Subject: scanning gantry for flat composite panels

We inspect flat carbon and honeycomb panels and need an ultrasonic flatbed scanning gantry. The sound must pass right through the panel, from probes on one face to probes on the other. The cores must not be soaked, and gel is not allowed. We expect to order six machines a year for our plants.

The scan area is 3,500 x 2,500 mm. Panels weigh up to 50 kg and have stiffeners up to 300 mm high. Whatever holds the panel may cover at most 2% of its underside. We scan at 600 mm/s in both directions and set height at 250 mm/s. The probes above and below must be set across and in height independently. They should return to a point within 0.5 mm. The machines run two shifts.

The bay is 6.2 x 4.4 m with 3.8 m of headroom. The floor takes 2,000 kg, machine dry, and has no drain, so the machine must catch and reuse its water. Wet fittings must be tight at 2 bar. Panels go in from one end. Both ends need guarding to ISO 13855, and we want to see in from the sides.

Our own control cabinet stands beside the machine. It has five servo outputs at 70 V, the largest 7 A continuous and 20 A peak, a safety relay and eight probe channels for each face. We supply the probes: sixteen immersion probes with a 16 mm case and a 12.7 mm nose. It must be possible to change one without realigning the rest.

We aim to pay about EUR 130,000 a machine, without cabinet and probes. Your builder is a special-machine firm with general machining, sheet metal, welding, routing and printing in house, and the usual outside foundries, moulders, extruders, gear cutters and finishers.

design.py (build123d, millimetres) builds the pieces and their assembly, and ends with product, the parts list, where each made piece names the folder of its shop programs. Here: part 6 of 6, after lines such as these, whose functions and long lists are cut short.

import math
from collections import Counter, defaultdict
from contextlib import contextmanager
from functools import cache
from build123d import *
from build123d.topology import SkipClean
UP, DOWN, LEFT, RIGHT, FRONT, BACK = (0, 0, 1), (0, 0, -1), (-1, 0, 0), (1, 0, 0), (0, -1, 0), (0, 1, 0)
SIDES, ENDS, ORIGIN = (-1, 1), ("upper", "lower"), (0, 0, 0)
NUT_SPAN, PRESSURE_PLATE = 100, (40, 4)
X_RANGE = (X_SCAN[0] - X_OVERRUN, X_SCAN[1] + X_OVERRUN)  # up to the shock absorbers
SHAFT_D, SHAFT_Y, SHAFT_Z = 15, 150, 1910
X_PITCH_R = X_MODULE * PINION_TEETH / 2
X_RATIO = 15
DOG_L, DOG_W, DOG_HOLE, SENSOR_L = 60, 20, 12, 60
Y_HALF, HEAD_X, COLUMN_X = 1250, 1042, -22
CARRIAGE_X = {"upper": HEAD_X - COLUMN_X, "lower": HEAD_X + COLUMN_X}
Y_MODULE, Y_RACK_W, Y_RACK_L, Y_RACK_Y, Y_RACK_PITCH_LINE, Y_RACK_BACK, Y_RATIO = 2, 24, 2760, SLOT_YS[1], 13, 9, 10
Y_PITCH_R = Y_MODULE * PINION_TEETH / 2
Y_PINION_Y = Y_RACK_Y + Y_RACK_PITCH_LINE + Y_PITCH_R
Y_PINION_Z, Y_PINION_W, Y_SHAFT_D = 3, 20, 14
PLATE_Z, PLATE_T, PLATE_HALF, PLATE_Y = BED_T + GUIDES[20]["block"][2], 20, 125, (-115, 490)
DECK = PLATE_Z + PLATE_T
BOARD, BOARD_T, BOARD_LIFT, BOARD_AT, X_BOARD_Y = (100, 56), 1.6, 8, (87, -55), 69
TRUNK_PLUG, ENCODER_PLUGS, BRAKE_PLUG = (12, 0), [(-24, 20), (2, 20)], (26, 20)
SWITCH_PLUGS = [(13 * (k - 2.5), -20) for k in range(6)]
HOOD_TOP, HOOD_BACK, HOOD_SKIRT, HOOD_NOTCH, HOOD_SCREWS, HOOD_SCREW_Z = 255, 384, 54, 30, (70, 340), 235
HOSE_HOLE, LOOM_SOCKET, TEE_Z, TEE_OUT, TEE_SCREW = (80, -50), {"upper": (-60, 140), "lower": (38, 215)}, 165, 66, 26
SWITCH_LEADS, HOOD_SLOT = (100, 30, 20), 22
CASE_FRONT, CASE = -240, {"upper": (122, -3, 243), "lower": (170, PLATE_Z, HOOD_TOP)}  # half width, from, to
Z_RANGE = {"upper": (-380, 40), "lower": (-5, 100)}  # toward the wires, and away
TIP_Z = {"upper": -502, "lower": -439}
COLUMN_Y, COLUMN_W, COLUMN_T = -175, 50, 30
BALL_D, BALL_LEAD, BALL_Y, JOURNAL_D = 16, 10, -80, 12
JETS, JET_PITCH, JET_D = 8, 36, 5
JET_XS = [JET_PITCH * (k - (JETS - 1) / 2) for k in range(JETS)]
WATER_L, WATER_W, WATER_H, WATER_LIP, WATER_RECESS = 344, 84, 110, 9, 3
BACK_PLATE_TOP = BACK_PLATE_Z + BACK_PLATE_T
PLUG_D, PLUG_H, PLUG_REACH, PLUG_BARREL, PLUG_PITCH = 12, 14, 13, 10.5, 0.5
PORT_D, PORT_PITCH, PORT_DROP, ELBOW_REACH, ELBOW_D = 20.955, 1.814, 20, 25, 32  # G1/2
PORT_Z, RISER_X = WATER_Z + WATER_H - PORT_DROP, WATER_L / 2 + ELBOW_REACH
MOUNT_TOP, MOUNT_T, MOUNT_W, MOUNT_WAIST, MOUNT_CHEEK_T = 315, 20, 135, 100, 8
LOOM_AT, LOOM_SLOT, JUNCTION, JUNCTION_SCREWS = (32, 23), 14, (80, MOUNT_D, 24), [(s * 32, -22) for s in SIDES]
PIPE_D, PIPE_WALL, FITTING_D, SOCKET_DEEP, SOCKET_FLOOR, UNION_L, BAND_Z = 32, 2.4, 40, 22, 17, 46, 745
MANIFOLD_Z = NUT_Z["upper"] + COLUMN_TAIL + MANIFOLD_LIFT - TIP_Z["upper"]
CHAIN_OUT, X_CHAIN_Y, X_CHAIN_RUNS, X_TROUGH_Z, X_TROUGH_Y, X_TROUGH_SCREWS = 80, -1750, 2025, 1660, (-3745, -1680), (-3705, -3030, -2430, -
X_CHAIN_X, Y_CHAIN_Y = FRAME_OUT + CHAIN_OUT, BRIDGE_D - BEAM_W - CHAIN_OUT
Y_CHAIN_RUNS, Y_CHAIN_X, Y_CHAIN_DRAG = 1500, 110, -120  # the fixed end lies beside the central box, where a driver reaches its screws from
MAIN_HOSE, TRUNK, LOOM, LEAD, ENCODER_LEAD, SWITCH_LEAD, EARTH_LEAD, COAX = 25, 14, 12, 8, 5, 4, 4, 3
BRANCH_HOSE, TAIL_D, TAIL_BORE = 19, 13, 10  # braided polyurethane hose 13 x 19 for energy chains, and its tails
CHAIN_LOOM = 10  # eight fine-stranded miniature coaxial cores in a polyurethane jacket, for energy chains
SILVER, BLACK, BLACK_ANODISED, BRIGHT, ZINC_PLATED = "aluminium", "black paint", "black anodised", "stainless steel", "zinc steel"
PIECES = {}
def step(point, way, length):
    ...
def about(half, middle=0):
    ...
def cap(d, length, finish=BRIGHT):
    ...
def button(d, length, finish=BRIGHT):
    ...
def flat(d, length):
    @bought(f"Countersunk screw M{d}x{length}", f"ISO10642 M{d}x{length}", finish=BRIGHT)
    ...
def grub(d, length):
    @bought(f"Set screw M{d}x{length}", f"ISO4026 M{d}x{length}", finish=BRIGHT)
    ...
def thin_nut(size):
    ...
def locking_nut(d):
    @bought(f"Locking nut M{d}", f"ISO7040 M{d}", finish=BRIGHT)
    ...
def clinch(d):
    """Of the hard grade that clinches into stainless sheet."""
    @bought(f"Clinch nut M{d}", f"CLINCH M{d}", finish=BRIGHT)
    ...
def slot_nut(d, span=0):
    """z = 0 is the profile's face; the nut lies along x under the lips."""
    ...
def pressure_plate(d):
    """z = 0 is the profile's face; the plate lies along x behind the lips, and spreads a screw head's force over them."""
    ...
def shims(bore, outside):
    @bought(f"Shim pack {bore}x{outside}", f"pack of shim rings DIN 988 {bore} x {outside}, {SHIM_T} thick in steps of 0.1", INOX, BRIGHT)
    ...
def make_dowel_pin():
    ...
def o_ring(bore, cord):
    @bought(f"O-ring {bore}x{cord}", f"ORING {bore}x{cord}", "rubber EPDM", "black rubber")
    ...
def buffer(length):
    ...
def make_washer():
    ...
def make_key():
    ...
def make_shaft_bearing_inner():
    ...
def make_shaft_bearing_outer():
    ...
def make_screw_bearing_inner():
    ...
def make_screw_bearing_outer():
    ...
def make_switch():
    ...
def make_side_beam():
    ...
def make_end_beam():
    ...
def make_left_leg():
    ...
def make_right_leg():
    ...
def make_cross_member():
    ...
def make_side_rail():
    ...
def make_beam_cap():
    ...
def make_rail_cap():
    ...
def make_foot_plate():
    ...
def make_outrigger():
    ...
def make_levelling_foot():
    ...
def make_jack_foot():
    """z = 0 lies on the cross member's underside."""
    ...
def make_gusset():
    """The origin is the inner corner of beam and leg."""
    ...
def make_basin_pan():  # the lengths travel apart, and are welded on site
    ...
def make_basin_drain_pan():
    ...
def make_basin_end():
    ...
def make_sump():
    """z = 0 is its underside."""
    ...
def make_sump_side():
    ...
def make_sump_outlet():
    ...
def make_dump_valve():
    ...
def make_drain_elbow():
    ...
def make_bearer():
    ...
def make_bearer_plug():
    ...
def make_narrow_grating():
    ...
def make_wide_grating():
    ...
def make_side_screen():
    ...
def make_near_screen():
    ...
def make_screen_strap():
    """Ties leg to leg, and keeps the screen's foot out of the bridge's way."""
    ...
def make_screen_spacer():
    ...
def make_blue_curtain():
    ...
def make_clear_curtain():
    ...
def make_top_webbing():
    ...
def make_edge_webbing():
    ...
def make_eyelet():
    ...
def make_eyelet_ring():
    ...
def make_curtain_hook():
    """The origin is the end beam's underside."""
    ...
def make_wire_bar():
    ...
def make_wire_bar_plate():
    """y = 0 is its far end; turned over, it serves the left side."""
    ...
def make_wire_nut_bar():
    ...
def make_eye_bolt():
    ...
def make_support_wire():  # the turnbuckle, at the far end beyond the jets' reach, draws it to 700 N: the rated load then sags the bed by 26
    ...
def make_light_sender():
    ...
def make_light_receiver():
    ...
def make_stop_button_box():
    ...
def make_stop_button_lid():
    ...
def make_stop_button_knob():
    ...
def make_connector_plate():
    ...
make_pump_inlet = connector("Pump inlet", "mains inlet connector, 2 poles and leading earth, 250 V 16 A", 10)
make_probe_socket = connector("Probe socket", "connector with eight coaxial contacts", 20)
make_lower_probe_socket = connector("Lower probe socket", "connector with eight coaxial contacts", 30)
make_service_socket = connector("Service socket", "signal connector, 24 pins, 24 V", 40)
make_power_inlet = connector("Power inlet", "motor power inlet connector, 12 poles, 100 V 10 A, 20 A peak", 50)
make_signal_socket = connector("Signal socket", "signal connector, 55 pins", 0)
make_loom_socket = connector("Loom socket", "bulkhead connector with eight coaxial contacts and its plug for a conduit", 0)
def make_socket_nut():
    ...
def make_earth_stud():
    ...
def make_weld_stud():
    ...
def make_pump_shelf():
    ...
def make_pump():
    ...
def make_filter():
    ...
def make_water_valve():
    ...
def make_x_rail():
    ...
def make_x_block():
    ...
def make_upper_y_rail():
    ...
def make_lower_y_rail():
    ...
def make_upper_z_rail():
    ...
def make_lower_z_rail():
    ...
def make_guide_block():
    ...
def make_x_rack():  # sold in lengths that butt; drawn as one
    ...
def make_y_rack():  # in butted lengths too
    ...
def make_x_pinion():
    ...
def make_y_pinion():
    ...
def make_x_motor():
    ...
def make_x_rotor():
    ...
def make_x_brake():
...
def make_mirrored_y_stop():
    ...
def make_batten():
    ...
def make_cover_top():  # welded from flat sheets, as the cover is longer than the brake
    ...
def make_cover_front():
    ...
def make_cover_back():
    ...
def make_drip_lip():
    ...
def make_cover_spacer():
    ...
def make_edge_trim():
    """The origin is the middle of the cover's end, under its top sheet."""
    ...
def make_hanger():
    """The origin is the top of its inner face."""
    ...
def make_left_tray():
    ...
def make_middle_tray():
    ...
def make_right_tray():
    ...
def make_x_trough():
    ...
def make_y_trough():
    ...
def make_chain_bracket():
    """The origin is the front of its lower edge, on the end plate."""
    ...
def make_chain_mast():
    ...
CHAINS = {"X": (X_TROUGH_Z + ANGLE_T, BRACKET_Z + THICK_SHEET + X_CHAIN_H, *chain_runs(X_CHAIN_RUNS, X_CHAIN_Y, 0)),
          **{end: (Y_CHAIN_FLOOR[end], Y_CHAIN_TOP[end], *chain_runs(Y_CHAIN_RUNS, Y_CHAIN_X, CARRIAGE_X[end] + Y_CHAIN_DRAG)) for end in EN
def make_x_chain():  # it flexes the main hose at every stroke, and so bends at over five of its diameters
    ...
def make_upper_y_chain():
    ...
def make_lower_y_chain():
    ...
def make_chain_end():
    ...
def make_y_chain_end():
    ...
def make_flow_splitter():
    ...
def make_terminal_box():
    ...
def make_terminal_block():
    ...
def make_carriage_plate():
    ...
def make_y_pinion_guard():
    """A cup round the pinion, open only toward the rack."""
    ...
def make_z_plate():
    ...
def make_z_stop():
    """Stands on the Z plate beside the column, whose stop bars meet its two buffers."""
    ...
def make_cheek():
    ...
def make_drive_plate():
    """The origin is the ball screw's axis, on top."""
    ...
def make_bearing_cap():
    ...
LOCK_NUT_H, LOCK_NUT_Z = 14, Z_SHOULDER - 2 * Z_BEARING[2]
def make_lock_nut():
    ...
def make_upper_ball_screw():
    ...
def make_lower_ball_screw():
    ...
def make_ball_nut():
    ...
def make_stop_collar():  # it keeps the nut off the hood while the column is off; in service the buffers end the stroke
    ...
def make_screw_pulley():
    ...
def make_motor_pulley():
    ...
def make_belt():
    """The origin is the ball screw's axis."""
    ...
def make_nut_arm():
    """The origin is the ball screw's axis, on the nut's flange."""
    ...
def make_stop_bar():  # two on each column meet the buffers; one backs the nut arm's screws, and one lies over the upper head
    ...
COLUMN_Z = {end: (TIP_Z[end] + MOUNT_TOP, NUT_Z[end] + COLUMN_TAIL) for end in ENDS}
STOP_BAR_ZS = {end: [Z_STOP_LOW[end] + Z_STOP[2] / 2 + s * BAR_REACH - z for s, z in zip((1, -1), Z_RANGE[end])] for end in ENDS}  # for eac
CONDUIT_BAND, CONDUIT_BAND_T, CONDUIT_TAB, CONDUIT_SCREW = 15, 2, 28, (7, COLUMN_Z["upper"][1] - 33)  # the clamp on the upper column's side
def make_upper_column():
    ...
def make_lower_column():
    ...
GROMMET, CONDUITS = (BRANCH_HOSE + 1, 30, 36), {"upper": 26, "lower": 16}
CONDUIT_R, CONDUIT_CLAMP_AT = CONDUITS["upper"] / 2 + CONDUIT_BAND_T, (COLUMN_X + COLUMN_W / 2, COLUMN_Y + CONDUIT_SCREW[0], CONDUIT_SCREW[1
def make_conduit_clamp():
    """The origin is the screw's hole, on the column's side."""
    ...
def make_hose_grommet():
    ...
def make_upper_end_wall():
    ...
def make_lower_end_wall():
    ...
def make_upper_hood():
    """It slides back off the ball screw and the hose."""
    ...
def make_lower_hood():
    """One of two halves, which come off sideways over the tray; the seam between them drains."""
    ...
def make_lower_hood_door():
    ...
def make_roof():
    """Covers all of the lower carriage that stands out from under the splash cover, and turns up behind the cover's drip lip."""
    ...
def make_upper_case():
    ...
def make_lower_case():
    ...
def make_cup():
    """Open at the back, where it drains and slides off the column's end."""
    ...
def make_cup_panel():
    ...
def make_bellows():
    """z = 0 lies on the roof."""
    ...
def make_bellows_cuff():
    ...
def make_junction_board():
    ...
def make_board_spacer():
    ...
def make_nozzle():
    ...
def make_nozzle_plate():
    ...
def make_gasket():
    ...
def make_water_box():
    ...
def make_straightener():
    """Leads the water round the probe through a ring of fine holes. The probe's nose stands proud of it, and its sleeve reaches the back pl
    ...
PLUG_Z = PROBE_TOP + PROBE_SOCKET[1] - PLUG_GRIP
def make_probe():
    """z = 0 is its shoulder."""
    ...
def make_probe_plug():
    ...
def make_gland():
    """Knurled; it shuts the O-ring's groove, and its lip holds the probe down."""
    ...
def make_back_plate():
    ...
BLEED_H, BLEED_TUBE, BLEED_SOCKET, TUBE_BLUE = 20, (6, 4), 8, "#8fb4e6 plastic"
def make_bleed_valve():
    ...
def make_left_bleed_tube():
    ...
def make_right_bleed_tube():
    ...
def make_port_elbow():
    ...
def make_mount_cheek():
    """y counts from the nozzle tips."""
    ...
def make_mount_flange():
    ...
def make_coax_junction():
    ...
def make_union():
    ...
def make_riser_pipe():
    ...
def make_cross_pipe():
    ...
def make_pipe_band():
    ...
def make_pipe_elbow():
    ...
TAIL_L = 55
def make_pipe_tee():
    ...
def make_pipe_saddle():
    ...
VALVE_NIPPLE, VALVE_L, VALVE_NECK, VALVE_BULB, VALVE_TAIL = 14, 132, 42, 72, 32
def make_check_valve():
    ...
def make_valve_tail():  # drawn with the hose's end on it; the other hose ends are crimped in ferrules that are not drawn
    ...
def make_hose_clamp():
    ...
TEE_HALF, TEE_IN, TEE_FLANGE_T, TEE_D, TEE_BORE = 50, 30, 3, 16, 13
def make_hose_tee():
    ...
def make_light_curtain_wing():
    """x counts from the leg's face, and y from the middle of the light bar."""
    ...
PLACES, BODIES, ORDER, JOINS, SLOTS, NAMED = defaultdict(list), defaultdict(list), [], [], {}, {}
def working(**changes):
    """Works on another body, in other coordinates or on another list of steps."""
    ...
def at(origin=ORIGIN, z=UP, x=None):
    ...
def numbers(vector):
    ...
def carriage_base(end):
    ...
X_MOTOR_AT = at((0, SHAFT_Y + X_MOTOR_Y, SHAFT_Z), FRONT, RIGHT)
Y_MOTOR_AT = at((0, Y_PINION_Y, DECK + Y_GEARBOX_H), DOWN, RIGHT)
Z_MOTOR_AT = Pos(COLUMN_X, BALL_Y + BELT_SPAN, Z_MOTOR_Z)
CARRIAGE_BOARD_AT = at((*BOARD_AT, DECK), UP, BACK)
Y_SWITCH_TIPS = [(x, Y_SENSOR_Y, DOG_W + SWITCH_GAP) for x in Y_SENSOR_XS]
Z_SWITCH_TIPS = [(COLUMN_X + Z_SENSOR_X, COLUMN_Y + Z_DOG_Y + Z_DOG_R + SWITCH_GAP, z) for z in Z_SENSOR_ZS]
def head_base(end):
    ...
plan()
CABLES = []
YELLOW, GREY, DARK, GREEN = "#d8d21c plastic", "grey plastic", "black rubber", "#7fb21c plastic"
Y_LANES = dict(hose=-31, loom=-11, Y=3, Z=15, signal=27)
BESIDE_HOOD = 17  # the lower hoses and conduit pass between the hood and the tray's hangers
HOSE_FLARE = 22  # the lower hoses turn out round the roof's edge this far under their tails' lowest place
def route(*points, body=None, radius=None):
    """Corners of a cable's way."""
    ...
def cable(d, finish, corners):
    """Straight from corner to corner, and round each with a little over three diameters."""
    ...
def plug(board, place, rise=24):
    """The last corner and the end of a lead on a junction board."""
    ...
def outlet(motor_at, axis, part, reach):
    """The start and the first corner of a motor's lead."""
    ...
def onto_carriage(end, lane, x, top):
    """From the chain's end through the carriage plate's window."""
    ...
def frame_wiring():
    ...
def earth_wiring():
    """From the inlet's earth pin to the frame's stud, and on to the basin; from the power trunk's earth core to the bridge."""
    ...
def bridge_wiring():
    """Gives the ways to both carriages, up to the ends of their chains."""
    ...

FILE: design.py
def carriage_wiring(end, ways):
    board, column = CARRIAGE_BOARD_AT, f"{end} column"
    cable(LEAD, GREY, ways[end, "Y"] + onto_carriage(end, "Y", -30, 203) + route((70, 190, 203)) + outlet(Y_MOTOR_AT, "Y", "power", 30)[::-1])
    cable(LEAD, GREY, ways[end, "Z"] + onto_carriage(end, "Z", -26, 140) + route((48, 170, 140)) + outlet(Z_MOTOR_AT, "Z", "power", 30)[::-1])
    cable(LEAD, GREY, ways[end, "signal"] + onto_carriage(end, "signal", -22, 118) + route((BOARD_AT[0], 150, 118)) + plug(board, TRUNK_PLUG, 38))
    cable(ENCODER_LEAD, GREY, outlet(Y_MOTOR_AT, "Y", "encoder", 22) + route((56, 50, 225), (56, -20, 125)) + plug(board, ENCODER_PLUGS[0], 40))
    cable(ENCODER_LEAD, GREY, outlet(Z_MOTOR_AT, "Z", "encoder", 22) + route((45, -25, 106)) + plug(board, ENCODER_PLUGS[1], 28))
    cable(SWITCH_LEAD, GREY, outlet(Z_MOTOR_AT, "Z", "brake", 36) + plug(board, BRAKE_PLUG))
    for k, (y_tip, z_tip) in enumerate(zip(Y_SWITCH_TIPS, Z_SWITCH_TIPS)):
        x, z = SWITCH_LEADS[0] + 7 * (k - 1), z_tip[2]
        cable(SWITCH_LEAD, DARK, route(step(y_tip, UP, SENSOR_L), step(y_tip, UP, SENSOR_L + 18), (x, HOOD_BACK + 40, DECK + 11), (x, 60, DECK + 11), (x, 10, DECK + 36)) + plug(board, SWITCH_PLUGS[5 - k], 26))
        cable(SWITCH_LEAD, DARK, route(step(z_tip, BACK, SENSOR_L), (z_tip[0], -58, z), (2, -52, z), (14, -22, z), (50, -18, z)) + plug(board, SWITCH_PLUGS[k], 36))

    loom_x, loom_y, junction = COLUMN_X + LOOM_AT[0], COLUMN_Y + LOOM_AT[1], COLUMN_Z[end][0] - MOUNT_T
    (x, z), inside, outside = LOOM_SOCKET[end], HOOD_BACK - 24, HOOD_BACK + 36
    if end == "upper":
        tail, top = MANIFOLD_Z + TIP_Z[end] + TAIL_L, COLUMN_Z[end][1] + 340
        held_x, held_y, mouth = numbers(Vector(CONDUIT_CLAMP_AT) + (CONDUIT_R, CONDUIT_TAB, -CONDUIT_BAND))
        cable(BRANCH_HOSE, DARK, ways[end, "hose"] + onto_carriage(end, "hose", 12, 180) + route((HOSE_HOLE[0], 160, 180), (*HOSE_HOLE, 180), (*HOSE_HOLE, 285), (270, HOSE_HOLE[1], 540))
              + route((220, COLUMN_Y, tail + 170), (COLUMN_X, COLUMN_Y, tail + 170), (COLUMN_X, COLUMN_Y, tail), body=column))
        cable(CHAIN_LOOM, YELLOW, ways[end, "loom"] + onto_carriage(end, "loom", 0, z)[:1] + route((0, Y_CHAIN_Y + Y_LANES["loom"] - 20, z - 30), (x, inside - 70, z), (x, inside, z)))
        cable(CONDUITS[end], DARK, route((x, outside, z), (x, outside + 90, z), (x - 35, outside + 90, 380), (-310, HOOD_BACK + 90, 900))
              + route((-240, 100, top + 50), (-150, held_y, top), (held_x, held_y, top), (held_x, held_y, mouth), body=column))
        cable(LOOM, DARK, route((held_x, held_y, mouth), (held_x, held_y, mouth - 12), (loom_x, loom_y, mouth - 48), (loom_x, loom_y, junction), body=column))
    else:
        cable(BRANCH_HOSE, DARK, ways[end, "hose"] + onto_carriage(end, "hose", 12, TEE_Z) + route((0, HOOD_BACK - TEE_IN - 60, TEE_Z), (0, HOOD_BACK - TEE_IN, TEE_Z)))
        cable(CHAIN_LOOM, YELLOW, ways[end, "loom"] + onto_carriage(end, "loom", -18, z) + route((x, 285, z), (x, inside, z)))
        beside, entry = PLATE_HALF + BESIDE_HOOD, junction - JUNCTION[2] / 2
        cable(CONDUITS[end], DARK, route((x, outside, z), (x, outside + 55, z), (beside, outside + 55, z), (beside, -20, z), (215, -80, 130), (215, -80, 20))
              + route((135, -105, entry + 60), (105, COLUMN_Y + 20, entry), (COLUMN_X + JUNCTION[0] / 2, COLUMN_Y + 20, entry), body=column))
        for s in SIDES:
            x, z, beside = COLUMN_X + s * RISER_X, TIP_Z[end] + PORT_Z + ELBOW_REACH + VALVE_L + VALVE_TAIL, s * (PLATE_HALF + BESIDE_HOOD)
            cable(MAIN_HOSE, DARK, route((s * TEE_HALF, HOOD_BACK + TEE_OUT, TEE_Z), (beside, HOOD_BACK + TEE_OUT, TEE_Z), (beside, -45, TEE_Z - 45), (s * 228, -160, 115))
                  + route((x, COLUMN_Y, z + Z_RANGE[end][1] + HOSE_FLARE)) + route((x, COLUMN_Y, z), body=column))


def head_wiring(end):
    z, block = PLUG_Z + PLUG_BARREL, MOUNT_TOP - MOUNT_T - JUNCTION[2]
    for x in JET_XS:
        cable(COAX, DARK, route((x, PLUG_REACH, z), (x, 2 * PLUG_REACH, z), (x, 2 * PLUG_REACH, z + 22 + abs(x) / 6), (x / 4, 0, block - 14), (x / 4, 0, block)))
    if end == "upper":  # a thin vent tube runs up beside the right riser; its push-in ends are not drawn
        x = RISER_X - PIPE_D
        cable(8, TUBE_BLUE, route((x, 0, BACK_PLATE_TOP), (x, 0, MANIFOLD_Z - FITTING_D / 2)))


def wiring():
    frame_wiring()
    earth_wiring()
    ways = bridge_wiring()
    for end in ENDS:
        with working(body=f"{end} carriage", base=carriage_base(end)):
            carriage_wiring(end, ways)
        with working(body=f"{end} column", base=head_base(end)):
            head_wiring(end)


wiring()


if __name__ == "__main__":
    assembly = Compound(children=[
        *[place * make_dowel_pin() for place in PLACES["Dowel pin"]],  # Dowel pin
        *[place * make_washer() for place in PLACES["Washer M4"]],  # Washer M4
        *[place * make_key() for place in PLACES["Key"]],  # Key
        *[place * make_shaft_bearing_inner() for place in PLACES["Shaft bearing inner"]],  # Shaft bearing inner
        *[place * make_shaft_bearing_outer() for place in PLACES["Shaft bearing outer"]],  # Shaft bearing outer
        *[place * make_screw_bearing_inner() for place in PLACES["Screw bearing inner"]],  # Screw bearing inner
        *[place * make_screw_bearing_outer() for place in PLACES["Screw bearing outer"]],  # Screw bearing outer
        *[place * make_switch() for place in PLACES["Switch"]],  # Switch
        *[place * make_side_beam() for place in PLACES["Side beam"]],  # Side beam
        *[place * make_end_beam() for place in PLACES["End beam"]],  # End beam
        *[place * make_left_leg() for place in PLACES["Left leg"]],  # Left leg
        *[place * make_right_leg() for place in PLACES["Right leg"]],  # Right leg
        *[place * make_cross_member() for place in PLACES["Cross member"]],  # Cross member
        *[place * make_side_rail() for place in PLACES["Side rail"]],  # Side rail
        *[place * make_beam_cap() for place in PLACES["Beam cap"]],  # Beam cap
        *[place * make_rail_cap() for place in PLACES["Rail cap"]],  # Rail cap
        *[place * make_foot_plate() for place in PLACES["Foot plate"]],  # Foot plate
        *[place * make_outrigger() for place in PLACES["Outrigger"]],  # Outrigger
        *[place * make_levelling_foot() for place in PLACES["Levelling foot"]],  # Levelling foot
        *[place * make_jack_foot() for place in PLACES["Jack foot"]],  # Jack foot
        *[place * make_gusset() for place in PLACES["Gusset"]],  # Gusset
        *[place * make_basin_pan() for place in PLACES["Basin pan"]],  # Basin pan
        *[place * make_basin_drain_pan() for place in PLACES["Basin drain pan"]],  # Basin drain pan
        *[place * make_basin_end() for place in PLACES["Basin end"]],  # Basin end
        *[place * make_sump() for place in PLACES["Sump"]],  # Sump
        *[place * make_sump_side() for place in PLACES["Sump side"]],  # Sump side
        *[place * make_sump_outlet() for place in PLACES["Sump outlet"]],  # Sump outlet
        *[place * make_dump_valve() for place in PLACES["Dump valve"]],  # Dump valve
        *[place * make_drain_elbow() for place in PLACES["Drain elbow"]],  # Drain elbow
        *[place * make_bearer() for place in PLACES["Bearer"]],  # Bearer
        *[place * make_bearer_plug() for place in PLACES["Bearer plug"]],  # Bearer plug
        *[place * make_narrow_grating() for place in PLACES["Narrow grating"]],  # Narrow grating
        *[place * make_wide_grating() for place in PLACES["Wide grating"]],  # Wide grating
        *[place * make_side_screen() for place in PLACES["Side screen"]],  # Side screen
        *[place * make_near_screen() for place in PLACES["Near screen"]],  # Near screen
        *[place * make_screen_strap() for place in PLACES["Screen strap"]],  # Screen strap
        *[place * make_screen_spacer() for place in PLACES["Screen spacer"]],  # Screen spacer
        *[place * make_blue_curtain() for place in PLACES["Blue curtain"]],  # Blue curtain
        *[place * make_clear_curtain() for place in PLACES["Clear curtain"]],  # Clear curtain
        *[place * make_top_webbing() for place in PLACES["Top webbing"]],  # Top webbing
        *[place * make_edge_webbing() for place in PLACES["Edge webbing"]],  # Edge webbing
        *[place * make_eyelet() for place in PLACES["Eyelet"]],  # Eyelet
        *[place * make_eyelet_ring() for place in PLACES["Eyelet ring"]],  # Eyelet ring
        *[place * make_curtain_hook() for place in PLACES["Curtain hook"]],  # Curtain hook
        *[place * make_wire_bar() for place in PLACES["Wire bar"]],  # Wire bar
        *[place * make_wire_bar_plate() for place in PLACES["Wire bar plate"]],  # Wire bar plate
        *[place * make_wire_nut_bar() for place in PLACES["Wire nut bar"]],  # Wire nut bar
        *[place * make_eye_bolt() for place in PLACES["Eye bolt"]],  # Eye bolt
        *[place * make_support_wire() for place in PLACES["Support wire"]],  # Support wire
        *[place * make_light_sender() for place in PLACES["Light curtain sender"]],  # Light curtain sender
        *[place * make_light_receiver() for place in PLACES["Light curtain receiver"]],  # Light curtain receiver
        *[place * make_light_curtain_wing() for place in PLACES["Light curtain wing"]],  # Light curtain wing
        *[place * make_stop_button_box() for place in PLACES["Stop button box"]],  # Stop button box
        *[place * make_stop_button_lid() for place in PLACES["Stop button lid"]],  # Stop button lid
        *[place * make_stop_button_knob() for place in PLACES["Stop button knob"]],  # Stop button knob
        *[place * make_connector_plate() for place in PLACES["Connector plate"]],  # Connector plate
        *[place * make_pump_inlet() for place in PLACES["Pump inlet"]],  # Pump inlet
        *[place * make_probe_socket() for place in PLACES["Probe socket"]],  # Probe socket

        *[place * make_lower_probe_socket() for place in PLACES["Lower probe socket"]],  # Lower probe socket
        *[place * make_service_socket() for place in PLACES["Service socket"]],  # Service socket
        *[place * make_power_inlet() for place in PLACES["Power inlet"]],  # Power inlet
        *[place * make_signal_socket() for place in PLACES["Signal socket"]],  # Signal socket
        *[place * make_loom_socket() for place in PLACES["Loom socket"]],  # Loom socket
        *[place * make_socket_nut() for place in PLACES["Socket nut"]],  # Socket nut
        *[place * make_earth_stud() for place in PLACES["Earth stud"]],  # Earth stud
        *[place * make_weld_stud() for place in PLACES["Weld stud"]],  # Weld stud
        *[place * make_pump_shelf() for place in PLACES["Pump shelf"]],  # Pump shelf
        *[place * make_pump() for place in PLACES["Pump"]],  # Pump
        *[place * make_filter() for place in PLACES["Filter"]],  # Filter
        *[place * make_water_valve() for place in PLACES["Water valve"]],  # Water valve
        *[place * make_x_rail() for place in PLACES["X rail"]],  # X rail
        *[place * make_x_block() for place in PLACES["X block"]],  # X block
        *[place * make_upper_y_rail() for place in PLACES["Upper Y rail"]],  # Upper Y rail
        *[place * make_lower_y_rail() for place in PLACES["Lower Y rail"]],  # Lower Y rail
        *[place * make_upper_z_rail() for place in PLACES["Upper Z rail"]],  # Upper Z rail
        *[place * make_lower_z_rail() for place in PLACES["Lower Z rail"]],  # Lower Z rail
        *[place * make_guide_block() for place in PLACES["Guide block"]],  # Guide block
        *[place * make_x_rack() for place in PLACES["X rack"]],  # X rack
        *[place * make_y_rack() for place in PLACES["Y rack"]],  # Y rack
        *[place * make_x_pinion() for place in PLACES["X pinion"]],  # X pinion
        *[place * make_y_pinion() for place in PLACES["Y pinion"]],  # Y pinion
        *[place * make_x_motor() for place in PLACES["X motor"]],  # X motor
        *[place * make_x_rotor() for place in PLACES["X rotor"]],  # X rotor
        *[place * make_x_brake() for place in PLACES["X brake"]],  # X brake
        *[place * make_x_encoder() for place in PLACES["X encoder"]],  # X encoder
        *[place * make_y_motor() for place in PLACES["Y motor"]],  # Y motor
        *[place * make_y_rotor() for place in PLACES["Y rotor"]],  # Y rotor
        *[place * make_y_encoder() for place in PLACES["Y encoder"]],  # Y encoder
        *[place * make_z_motor() for place in PLACES["Z motor"]],  # Z motor
        *[place * make_z_rotor() for place in PLACES["Z rotor"]],  # Z rotor
        *[place * make_z_brake() for place in PLACES["Z brake"]],  # Z brake
        *[place * make_z_encoder() for place in PLACES["Z encoder"]],  # Z encoder
        *[place * make_x_gearbox() for place in PLACES["X gearbox"]],  # X gearbox
        *[place * make_x_gearbox_output() for place in PLACES["X gearbox output"]],  # X gearbox output
        *[place * make_x_gearbox_input() for place in PLACES["X gearbox input"]],  # X gearbox input
        *[place * make_y_gearbox() for place in PLACES["Y gearbox"]],  # Y gearbox
        *[place * make_y_gearbox_output() for place in PLACES["Y gearbox output"]],  # Y gearbox output
        *[place * make_y_gearbox_input() for place in PLACES["Y gearbox input"]],  # Y gearbox input
        *[place * make_x_bed() for place in PLACES["X bed"]],  # X bed
        *[place * make_x_nut_bar() for place in PLACES["X nut bar"]],  # X nut bar
        *[place * make_x_stop() for place in PLACES["X stop"]],  # X stop
        *[place * make_shock_absorber() for place in PLACES["Shock absorber"]],  # Shock absorber
        *[place * make_shock_absorber_nut() for place in PLACES["Shock absorber nut"]],  # Shock absorber nut
        *[place * make_x_dog() for place in PLACES["X dog"]],  # X dog
        *[place * make_switch_dog() for place in PLACES["Switch dog"]],  # Switch dog
        *[place * make_riser() for place in PLACES["Riser"]],  # Riser
        *[place * make_saddle() for place in PLACES["Saddle"]],  # Saddle
        *[place * make_pinion_housing() for place in PLACES["Pinion housing"]],  # Pinion housing
        *[place * make_x_pinion_guard() for place in PLACES["X pinion guard"]],  # X pinion guard
        *[place * make_housing_lid() for place in PLACES["Housing lid"]],  # Housing lid
        *[place * make_pinion_shaft() for place in PLACES["Pinion shaft"]],  # Pinion shaft
        *[place * make_cross_shaft() for place in PLACES["Cross shaft"]],  # Cross shaft
        *[place * make_inner_stub() for place in PLACES["Inner stub"]],  # Inner stub
        *[place * make_outer_stub() for place in PLACES["Outer stub"]],  # Outer stub
        *[place * make_coupling() for place in PLACES["Coupling"]],  # Coupling
        *[place * make_coupling_shell() for place in PLACES["Coupling shell"]],  # Coupling shell
        *[place * make_coupling_cap() for place in PLACES["Coupling cap"]],  # Coupling cap
        *[place * make_gearbox_plate() for place in PLACES["Gearbox plate"]],  # Gearbox plate
        *[place * make_box_angle() for place in PLACES["Box angle"]],  # Box angle
        *[place * make_central_box() for place in PLACES["Central box"]],  # Central box
        *[place * make_guard_pad() for place in PLACES["Guard pad"]],  # Guard pad
        *[place * make_right_guard() for place in PLACES["Right guard"]],  # Right guard
        *[place * make_left_guard() for place in PLACES["Left guard"]],  # Left guard
        *[place * make_top_beam() for place in PLACES["Top beam"]],  # Top beam
        *[place * make_bottom_beam() for place in PLACES["Bottom beam"]],  # Bottom beam
        *[place * make_end_plate() for place in PLACES["End plate"]],  # End plate
        *[place * make_post() for place in PLACES["Post"]],  # Post
        *[place * make_wide_post() for place in PLACES["Wide post"]],  # Wide post
        *[place * make_post_plate() for place in PLACES["Post plate"]],  # Post plate
        *[place * make_mirrored_post_plate() for place in PLACES["Mirrored post plate"]],  # Mirrored post plate
        *[place * make_tie_mount() for place in PLACES["Tie mount"]],  # Tie mount
        *[place * make_upper_y_bed() for place in PLACES["Upper Y bed"]],  # Upper Y bed
        *[place * make_lower_y_bed() for place in PLACES["Lower Y bed"]],  # Lower Y bed
        *[place * make_y_nut_bar() for place in PLACES["Y nut bar"]],  # Y nut bar
        *[place * make_long_y_nut_bar() for place in PLACES["Long Y nut bar"]],  # Long Y nut bar
        *[place * make_y_stop() for place in PLACES["Y stop"]],  # Y stop
        *[place * make_mirrored_y_stop() for place in PLACES["Mirrored Y stop"]],  # Mirrored Y stop
        *[place * make_batten() for place in PLACES["Batten"]],  # Batten
        *[place * make_cover_top() for place in PLACES["Cover top"]],  # Cover top
        *[place * make_cover_front() for place in PLACES["Cover front"]],  # Cover front
        *[place * make_cover_back() for place in PLACES["Cover back"]],  # Cover back
        *[place * make_drip_lip() for place in PLACES["Drip lip"]],  # Drip lip
        *[place * make_cover_spacer() for place in PLACES["Cover spacer"]],  # Cover spacer
        *[place * make_edge_trim() for place in PLACES["Edge trim"]],  # Edge trim
        *[place * make_hanger() for place in PLACES["Hanger"]],  # Hanger
        *[place * make_left_tray() for place in PLACES["Left tray"]],  # Left tray
        *[place * make_middle_tray() for place in PLACES["Middle tray"]],  # Middle tray
        *[place * make_right_tray() for place in PLACES["Right tray"]],  # Right tray
        *[place * make_x_trough() for place in PLACES["X trough"]],  # X trough
        *[place * make_y_trough() for place in PLACES["Y trough"]],  # Y trough
        *[place * make_chain_bracket() for place in PLACES["Chain bracket"]],  # Chain bracket
        *[place * make_chain_mast() for place in PLACES["Chain mast"]],  # Chain mast
        *[place * make_x_chain() for place in PLACES["X chain"]],  # X chain
        *[place * make_upper_y_chain() for place in PLACES["Upper Y chain"]],  # Upper Y chain
        *[place * make_lower_y_chain() for place in PLACES["Lower Y chain"]],  # Lower Y chain
        *[place * make_chain_end() for place in PLACES["Chain end"]],  # Chain end
        *[place * make_y_chain_end() for place in PLACES["Y chain end"]],  # Y chain end
        *[place * make_flow_splitter() for place in PLACES["Flow splitter"]],  # Flow splitter
        *[place * make_terminal_box() for place in PLACES["Terminal box"]],  # Terminal box
        *[place * make_terminal_block() for place in PLACES["Terminal block"]],  # Terminal block
        *[place * make_carriage_plate() for place in PLACES["Carriage plate"]],  # Carriage plate
        *[place * make_y_pinion_guard() for place in PLACES["Y pinion guard"]],  # Y pinion guard
        *[place * make_z_plate() for place in PLACES["Z plate"]],  # Z plate
        *[place * make_z_stop() for place in PLACES["Z stop"]],  # Z stop
        *[place * make_cheek() for place in PLACES["Cheek"]],  # Cheek
        *[place * make_drive_plate() for place in PLACES["Drive plate"]],  # Drive plate
        *[place * make_bearing_cap() for place in PLACES["Bearing cap"]],  # Bearing cap
        *[place * make_lock_nut() for place in PLACES["Lock nut"]],  # Lock nut
        *[place * make_upper_ball_screw() for place in PLACES["Upper ball screw"]],  # Upper ball screw
        *[place * make_lower_ball_screw() for place in PLACES["Lower ball screw"]],  # Lower ball screw
        *[place * make_ball_nut() for place in PLACES["Ball nut"]],  # Ball nut
        *[place * make_stop_collar() for place in PLACES["Stop collar"]],  # Stop collar
        *[place * make_screw_pulley() for place in PLACES["Screw pulley"]],  # Screw pulley
        *[place * make_motor_pulley() for place in PLACES["Motor pulley"]],  # Motor pulley
        *[place * make_belt() for place in PLACES["Belt"]],  # Belt
        *[place * make_nut_arm() for place in PLACES["Nut arm"]],  # Nut arm
        *[place * make_stop_bar() for place in PLACES["Stop bar"]],  # Stop bar
        *[place * make_upper_column() for place in PLACES["Upper column"]],  # Upper column
        *[place * make_lower_column() for place in PLACES["Lower column"]],  # Lower column
        *[place * make_conduit_clamp() for place in PLACES["Conduit clamp"]],  # Conduit clamp
        *[place * make_hose_grommet() for place in PLACES["Hose grommet"]],  # Hose grommet
        *[place * make_upper_end_wall() for place in PLACES["Upper end wall"]],  # Upper end wall
        *[place * make_lower_end_wall() for place in PLACES["Lower end wall"]],  # Lower end wall
        *[place * make_upper_hood() for place in PLACES["Upper hood"]],  # Upper hood
        *[place * make_lower_hood() for place in PLACES["Lower hood"]],  # Lower hood
        *[place * make_lower_hood_door() for place in PLACES["Lower hood door"]],  # Lower hood door
        *[place * make_roof() for place in PLACES["Roof"]],  # Roof
        *[place * make_upper_case() for place in PLACES["Upper case"]],  # Upper case
        *[place * make_lower_case() for place in PLACES["Lower case"]],  # Lower case
        *[place * make_cup() for place in PLACES["Cup"]],  # Cup
        *[place * make_cup_panel() for place in PLACES["Cup panel"]],  # Cup panel
        *[place * make_bellows() for place in PLACES["Bellows"]],  # Bellows
        *[place * make_bellows_cuff() for place in PLACES["Bellows cuff"]],  # Bellows cuff
        *[place * make_junction_board() for place in PLACES["Junction board"]],  # Junction board
        *[place * make_board_spacer() for place in PLACES["Board spacer"]],  # Board spacer
        *[place * make_nozzle() for place in PLACES["Nozzle"]],  # Nozzle
        *[place * make_nozzle_plate() for place in PLACES["Nozzle plate"]],  # Nozzle plate
        *[place * make_gasket() for place in PLACES["Gasket"]],  # Gasket
        *[place * make_water_box() for place in PLACES["Water box"]],  # Water box
        *[place * make_straightener() for place in PLACES["Straightener"]],  # Straightener
        *[place * make_probe() for place in PLACES["Probe"]],  # Probe
        *[place * make_probe_plug() for place in PLACES["Probe plug"]],  # Probe plug
        *[place * make_gland() for place in PLACES["Gland"]],  # Gland
        *[place * make_back_plate() for place in PLACES["Back plate"]],  # Back plate
        *[place * make_bleed_valve() for place in PLACES["Bleed valve"]],  # Bleed valve
        *[place * make_left_bleed_tube() for place in PLACES["Left bleed tube"]],  # Left bleed tube
        *[place * make_right_bleed_tube() for place in PLACES["Right bleed tube"]],  # Right bleed tube
        *[place * make_port_elbow() for place in PLACES["Port elbow"]],  # Port elbow
        *[place * make_mount_cheek() for place in PLACES["Mount cheek"]],  # Mount cheek
        *[place * make_mount_flange() for place in PLACES["Mount flange"]],  # Mount flange
        *[place * make_coax_junction() for place in PLACES["Coax junction"]],  # Coax junction
        *[place * make_union() for place in PLACES["Union"]],  # Union
        *[place * make_riser_pipe() for place in PLACES["Riser pipe"]],  # Riser pipe
        *[place * make_cross_pipe() for place in PLACES["Cross pipe"]],  # Cross pipe
        *[place * make_pipe_band() for place in PLACES["Pipe band"]],  # Pipe band
        *[place * make_pipe_elbow() for place in PLACES["Pipe elbow"]],  # Pipe elbow
        *[place * make_pipe_tee() for place in PLACES["Pipe tee"]],  # Pipe tee
        *[place * make_pipe_saddle() for place in PLACES["Pipe saddle"]],  # Pipe saddle
        *[place * make_check_valve() for place in PLACES["Check valve"]],  # Check valve
        *[place * make_valve_tail() for place in PLACES["Valve tail"]],  # Valve tail
        *[place * make_hose_clamp() for place in PLACES["Hose clamp"]],  # Hose clamp
        *[place * make_hose_tee() for place in PLACES["Hose tee"]],  # Hose tee
        *[place * button(4, 8, BLACK)() for place in PLACES["Black button screw M4x8"]],  # Black button screw M4x8
        *[place * button(4, 10, BLACK)() for place in PLACES["Black button screw M4x10"]],  # Black button screw M4x10
        *[place * button(5, 20, BLACK)() for place in PLACES["Black button screw M5x20"]],  # Black button screw M5x20
        *[place * button(5, 30, BLACK)() for place in PLACES["Black button screw M5x30"]],  # Black button screw M5x30
        *[place * buffer(15)() for place in PLACES["Buffer 20x15"]],  # Buffer 20x15
        *[place * buffer(40)() for place in PLACES["Buffer 20x40"]],  # Buffer 20x40
        *[place * button(4, 10)() for place in PLACES["Button screw M4x10"]],  # Button screw M4x10
        *[place * button(4, 12)() for place in PLACES["Button screw M4x12"]],  # Button screw M4x12
        *[place * button(5, 10)() for place in PLACES["Button screw M5x10"]],  # Button screw M5x10
        *[place * button(5, 12)() for place in PLACES["Button screw M5x12"]],  # Button screw M5x12
        *[place * button(5, 16)() for place in PLACES["Button screw M5x16"]],  # Button screw M5x16
        *[place * button(5, 25)() for place in PLACES["Button screw M5x25"]],  # Button screw M5x25
        *[place * button(5, 40)() for place in PLACES["Button screw M5x40"]],  # Button screw M5x40
        *[place * button(8, 16)() for place in PLACES["Button screw M8x16"]],  # Button screw M8x16
        *[place * button(8, 20)() for place in PLACES["Button screw M8x20"]],  # Button screw M8x20
        *[place * cap(3, 16)() for place in PLACES["Cap screw M3x16"]],  # Cap screw M3x16
        *[place * cap(4, 16)() for place in PLACES["Cap screw M4x16"]],  # Cap screw M4x16
        *[place * cap(4, 20)() for place in PLACES["Cap screw M4x20"]],  # Cap screw M4x20
        *[place * cap(4, 25)() for place in PLACES["Cap screw M4x25"]],  # Cap screw M4x25
        *[place * cap(4, 30)() for place in PLACES["Cap screw M4x30"]],  # Cap screw M4x30
        *[place * cap(4, 35)() for place in PLACES["Cap screw M4x35"]],  # Cap screw M4x35
        *[place * cap(5, 16)() for place in PLACES["Cap screw M5x16"]],  # Cap screw M5x16
        *[place * cap(5, 20)() for place in PLACES["Cap screw M5x20"]],  # Cap screw M5x20
        *[place * cap(5, 25)() for place in PLACES["Cap screw M5x25"]],  # Cap screw M5x25
        *[place * cap(5, 30)() for place in PLACES["Cap screw M5x30"]],  # Cap screw M5x30
        *[place * cap(5, 35)() for place in PLACES["Cap screw M5x35"]],  # Cap screw M5x35
        *[place * cap(5, 40)() for place in PLACES["Cap screw M5x40"]],  # Cap screw M5x40
        *[place * cap(5, 60)() for place in PLACES["Cap screw M5x60"]],  # Cap screw M5x60
        *[place * cap(6, 16)() for place in PLACES["Cap screw M6x16"]],  # Cap screw M6x16
        *[place * cap(6, 20)() for place in PLACES["Cap screw M6x20"]],  # Cap screw M6x20
        *[place * cap(6, 25)() for place in PLACES["Cap screw M6x25"]],  # Cap screw M6x25
        *[place * cap(6, 30)() for place in PLACES["Cap screw M6x30"]],  # Cap screw M6x30
        *[place * cap(6, 35)() for place in PLACES["Cap screw M6x35"]],  # Cap screw M6x35
        *[place * cap(6, 45)() for place in PLACES["Cap screw M6x45"]],  # Cap screw M6x45
        *[place * cap(6, 55)() for place in PLACES["Cap screw M6x55"]],  # Cap screw M6x55
        *[place * cap(8, 12)() for place in PLACES["Cap screw M8x12"]],  # Cap screw M8x12
        *[place * cap(8, 16)() for place in PLACES["Cap screw M8x16"]],  # Cap screw M8x16
        *[place * cap(8, 20)() for place in PLACES["Cap screw M8x20"]],  # Cap screw M8x20
        *[place * cap(8, 25)() for place in PLACES["Cap screw M8x25"]],  # Cap screw M8x25
        *[place * cap(8, 30)() for place in PLACES["Cap screw M8x30"]],  # Cap screw M8x30
        *[place * cap(8, 65)() for place in PLACES["Cap screw M8x65"]],  # Cap screw M8x65
        *[place * cap(10, 35)() for place in PLACES["Cap screw M10x35"]],  # Cap screw M10x35
        *[place * clinch(4)() for place in PLACES["Clinch nut M4"]],  # Clinch nut M4
        *[place * clinch(5)() for place in PLACES["Clinch nut M5"]],  # Clinch nut M5
        *[place * flat(6, 35)() for place in PLACES["Countersunk screw M6x35"]],  # Countersunk screw M6x35
        *[place * flat(10, 30)() for place in PLACES["Countersunk screw M10x30"]],  # Countersunk screw M10x30
        *[place * flat(10, 40)() for place in PLACES["Countersunk screw M10x40"]],  # Countersunk screw M10x40
        *[place * slot_nut(8, NUT_SPAN)() for place in PLACES["Double slot nut M8"]],  # Double slot nut M8
        *[place * locking_nut(6)() for place in PLACES["Locking nut M6"]],  # Locking nut M6
        *[place * locking_nut(8)() for place in PLACES["Locking nut M8"]],  # Locking nut M8
        *[place * o_ring(14, 2)() for place in PLACES["O-ring 14x2"]],  # O-ring 14x2
        *[place * o_ring(16, 2)() for place in PLACES["O-ring 16x2"]],  # O-ring 16x2
        *[place * pressure_plate(8)() for place in PLACES["Pressure plate M8"]],  # Pressure plate M8
        *[place * pressure_plate(10)() for place in PLACES["Pressure plate M10"]],  # Pressure plate M10
        *[place * grub(4, 6)() for place in PLACES["Set screw M4x6"]],  # Set screw M4x6
        *[place * grub(4, 10)() for place in PLACES["Set screw M4x10"]],  # Set screw M4x10
        *[place * grub(5, 6)() for place in PLACES["Set screw M5x6"]],  # Set screw M5x6
        *[place * grub(6, 6)() for place in PLACES["Set screw M6x6"]],  # Set screw M6x6
        *[place * grub(6, 10)() for place in PLACES["Set screw M6x10"]],  # Set screw M6x10
        *[place * shims(5, 10)() for place in PLACES["Shim pack 5x10"]],  # Shim pack 5x10
        *[place * shims(7, 13)() for place in PLACES["Shim pack 7x13"]],  # Shim pack 7x13
        *[place * slot_nut(5)() for place in PLACES["Slot nut M5"]],  # Slot nut M5
        *[place * slot_nut(8)() for place in PLACES["Slot nut M8"]],  # Slot nut M8
        *[place * cap(8, 10, ZINC_PLATED)() for place in PLACES["Steel cap screw M8x10"]],  # Steel cap screw M8x10
        *[place * thin_nut("M8x1")() for place in PLACES["Thin nut M8x1"]],  # Thin nut M8x1
        *[place * thin_nut("M16")() for place in PLACES["Thin nut M16"]],  # Thin nut M16
    ])

    def slide(name, on, moves, point, way, span, **more):
        return {"name": name, "type": "slide", "on": on, "moves": moves, "at": list(point), "axis": list(way), "range": list(span), **more}

    def spindle(body, on, place):
        return {"name": body, "type": "hinge", "on": on, "moves": body, "at": numbers(place.position), "axis": numbers(place.z_axis.direction)}

    joints = [slide("X", "frame", "bridge", (X_CHAIN_X, X_CHAIN_Y, CHAINS["X"][0]), BACK, X_RANGE, flexes=NAMED["X", "chain"]),
              spindle("X shaft", "bridge", at((0, SHAFT_Y, SHAFT_Z), RIGHT)), spindle("X rotor", "bridge", X_MOTOR_AT)]
    stops = [{"joint": "X", "at": value, "between": [NAMED[1, e, "riser"], NAMED[1, e, "absorber"]]} for e, value in zip(SIDES, X_RANGE)]
    couples = [{"follows": "X shaft", "drive": "X", "ratio": -math.degrees(1 / X_PITCH_R), "between": [NAMED[1, "pinion"], NAMED[1, "rack"]]},
               {"follows": "X rotor", "drive": "X shaft", "ratio": X_RATIO, "between": NAMED["X gears"], "unit": True}]
    drives = [{"joint": "X", "by": NAMED["X motor"], "rated": 570, "peak": 1700, "speed": 600, "brake": True}]
    tools, flows = [], []
    for n, end in enumerate(ENDS, 1):
        base, z, carriage, y_range = carriage_base(end), NAMED[end, "Z"], f"{end} carriage", about(Y_HALF, -CARRIAGE_X[end])
        flip = base.x_axis.direction.X
        joints += [slide(f"Y{n}", "bridge", carriage, (Y_CHAIN_X, Y_CHAIN_Y, CHAINS[end][0]), RIGHT, y_range, flexes=NAMED[end, "chain"]),
                   spindle(f"{end} pinion", carriage, base * Pos(0, Y_PINION_Y, Y_PINION_Z)), spindle(f"{end} Y rotor", carriage, base * Y_MOTOR_AT),
                   slide(f"Z{n}", carriage, f"{end} column", numbers((base * Pos(COLUMN_X, COLUMN_Y, CASE[end][1])).position), numbers(base.z_axis.direction), Z_RANGE[end],
                         **({"flexes": NAMED["bellows"]} if end == "lower" else {})),
                   spindle(f"{end} screw", carriage, base * Pos(COLUMN_X, BALL_Y, LOCK_NUT_Z)), spindle(f"{end} Z rotor", carriage, base * Z_MOTOR_AT)]
        stops += [{"joint": f"Y{n}", "at": value, "between": [NAMED[end, "plate"], NAMED[end, s, "buffer"]]} for s, value in zip(SIDES, y_range)]
        stops += [{"joint": f"Z{n}", "at": value, "between": [NAMED[end, "bar", bar], pad]} for value, bar, pad in zip(Z_RANGE[end], STOP_BAR_ZS[end], NAMED[end, "Z buffers"])]
        couples += [{"follows": f"{end} pinion", "drive": f"Y{n}", "ratio": -flip * math.degrees(1 / Y_PITCH_R), "between": [NAMED[end, "pinion"], NAMED[end, "rack"]]},
                    {"follows": f"{end} Y rotor", "drive": f"{end} pinion", "ratio": -Y_RATIO, "between": NAMED[end, "Y gears"], "unit": True},
                    {"follows": f"{end} screw", "drive": f"Z{n}", "ratio": -360 / BALL_LEAD, "between": [z["screw"], z["nut"]], "unit": True},
                    {"follows": f"{end} Z rotor", "drive": f"{end} screw", "between": z["pulleys"], "belt": z["belt"]}]
        drives += [{"joint": f"Y{n}", "by": NAMED[end, "Y motor"], "rated": 280, "peak": 850, "speed": 600},
                   {"joint": f"Z{n}", "by": z["motor"], "rated": 340, "peak": 1000, "speed": 250, "brake": True}]
        tools.append({"on": NAMED[end, "tool"], "at": numbers(head_base(end).position), "payload_kg": 2})
        port, jet = (numbers((head_base(end) * Pos(*p)).position) for p in ((WATER_L / 2, 0, PORT_Z), (JET_XS[-1], 0, 2)))
        flows.append({"of": "water", "bar": 2, "in": port, "out": jet})  # what the pump gives against blocked jets, and the leak test; running, the box sees 0.1

    product = {
        "name": "Ultrasonic flatbed scanning gantry",
        "yearly": 6,
        "pieces": {title: PIECES[title] for title in PLACES},
        "bodies": dict(BODIES),
        "joins": JOINS,
        "joints": joints,
        "stops": stops,
        "couples": couples,
        "drives": drives,
        "tools": tools,
        # Supply rails. All come from the control cabinet, which is left out, to the six sockets on the right middle leg; each has its fuse or breaker there.
        #   70 V, five linear amplifiers: X 7 A (20 peak), Y1 and Y2 3.5 A (10 peak), Z1 and Z2 2 A (6 peak); cores of 1.5 mm2.
        #   24 V 3 A, linear supply: brakes (X 0.5 A, Z1 and Z2 0.3 A each), water valve, both light curtains, stop circuit.
        #   12 V 1 A, linear supply: the three junction boards, each behind its own 0.5 A fuse, and their switches.
        #   5 V 0.2 A, the regulator of each junction board, from 12 V: encoders.
        #   230 V 4 A with earth, through a 6 A breaker, a 30 mA residual-current breaker and a contactor: pump.
        # Earth: the pump by its cord; frame, basin and bridge each by a stud of its own; each motor, and with it its carriage, by a core of its lead.
        # Motors: power trunk, X chain, terminal box, and then one lead each; those of Y and Z run through their Y chain.
        # Encoders, fifteen switches (home and two limits an axis) and the three brakes: one lead each to the junction board of their link,
        #   one signal lead a board to the terminal box, and the signal trunk to the controller's inputs and brake outputs. The boards carry the brakes' diodes.
        #   The X board is the same as the carriages', with one encoder socket and three switch sockets spare.
        # Probes: eight coaxial leads a head, junction block, head loom, plug on the hood's end wall, chain loom through Y and X chain, a socket of their own and the pulser-receiver.
        # Stop buttons and the four bars of the light curtains: one lead each to the service socket and the cabinet's safety relay. It stops pump and valve and has the amplifiers brake at peak current
        #   (X stands in 0.2 s and 60 mm); after 0.3 s it cuts the 70 V and drops the brakes (stop category 1). A limit switch does the same.
        #   Each light curtain has a two-channel input of its own, and the relay stays open until it is reset by hand at the cabinet.
        #   With the power gone, the X brake alone holds 1500 N, and the contactor's closed-at-rest contacts put resistors across the X and Y armatures.
        # Each cord is drawn as one strand with all its cores in it: the pump's and the motors' have feed, return and earth
        # Water: sump, pump, filter, valve, X chain, flow splitter, Y chains, and both ends of each box. The basin is filled by hose to its overflow, and emptied by the dump valve.
        "cables": CABLES,
        "order": [{**s, "steps": [t for t in s["steps"] if t["put"]]} if "group" in s else s for s in ORDER],
        "show": [{"move": {"Z1": -360, "Z2": 20}, "seconds": 1.5},
                 {"move": {"X": -900}, "seconds": 1.5},
                 {"move": {"Y1": -JETS * JET_PITCH, "Y2": -JETS * JET_PITCH}, "seconds": 0.6},
                 {"move": {"X": 0}, "seconds": 1.5},
                 {"move": {"Y1": -3 * JETS * JET_PITCH, "Y2": -3 * JETS * JET_PITCH}, "seconds": 1},
                 {"move": {"Z1": 0, "Z2": 60}, "seconds": 1}],
        "carries": [{"on": NAMED["wires"], "newtons": 500}],
        "spec": {"grams": 1400000, "flows": flows},
    }
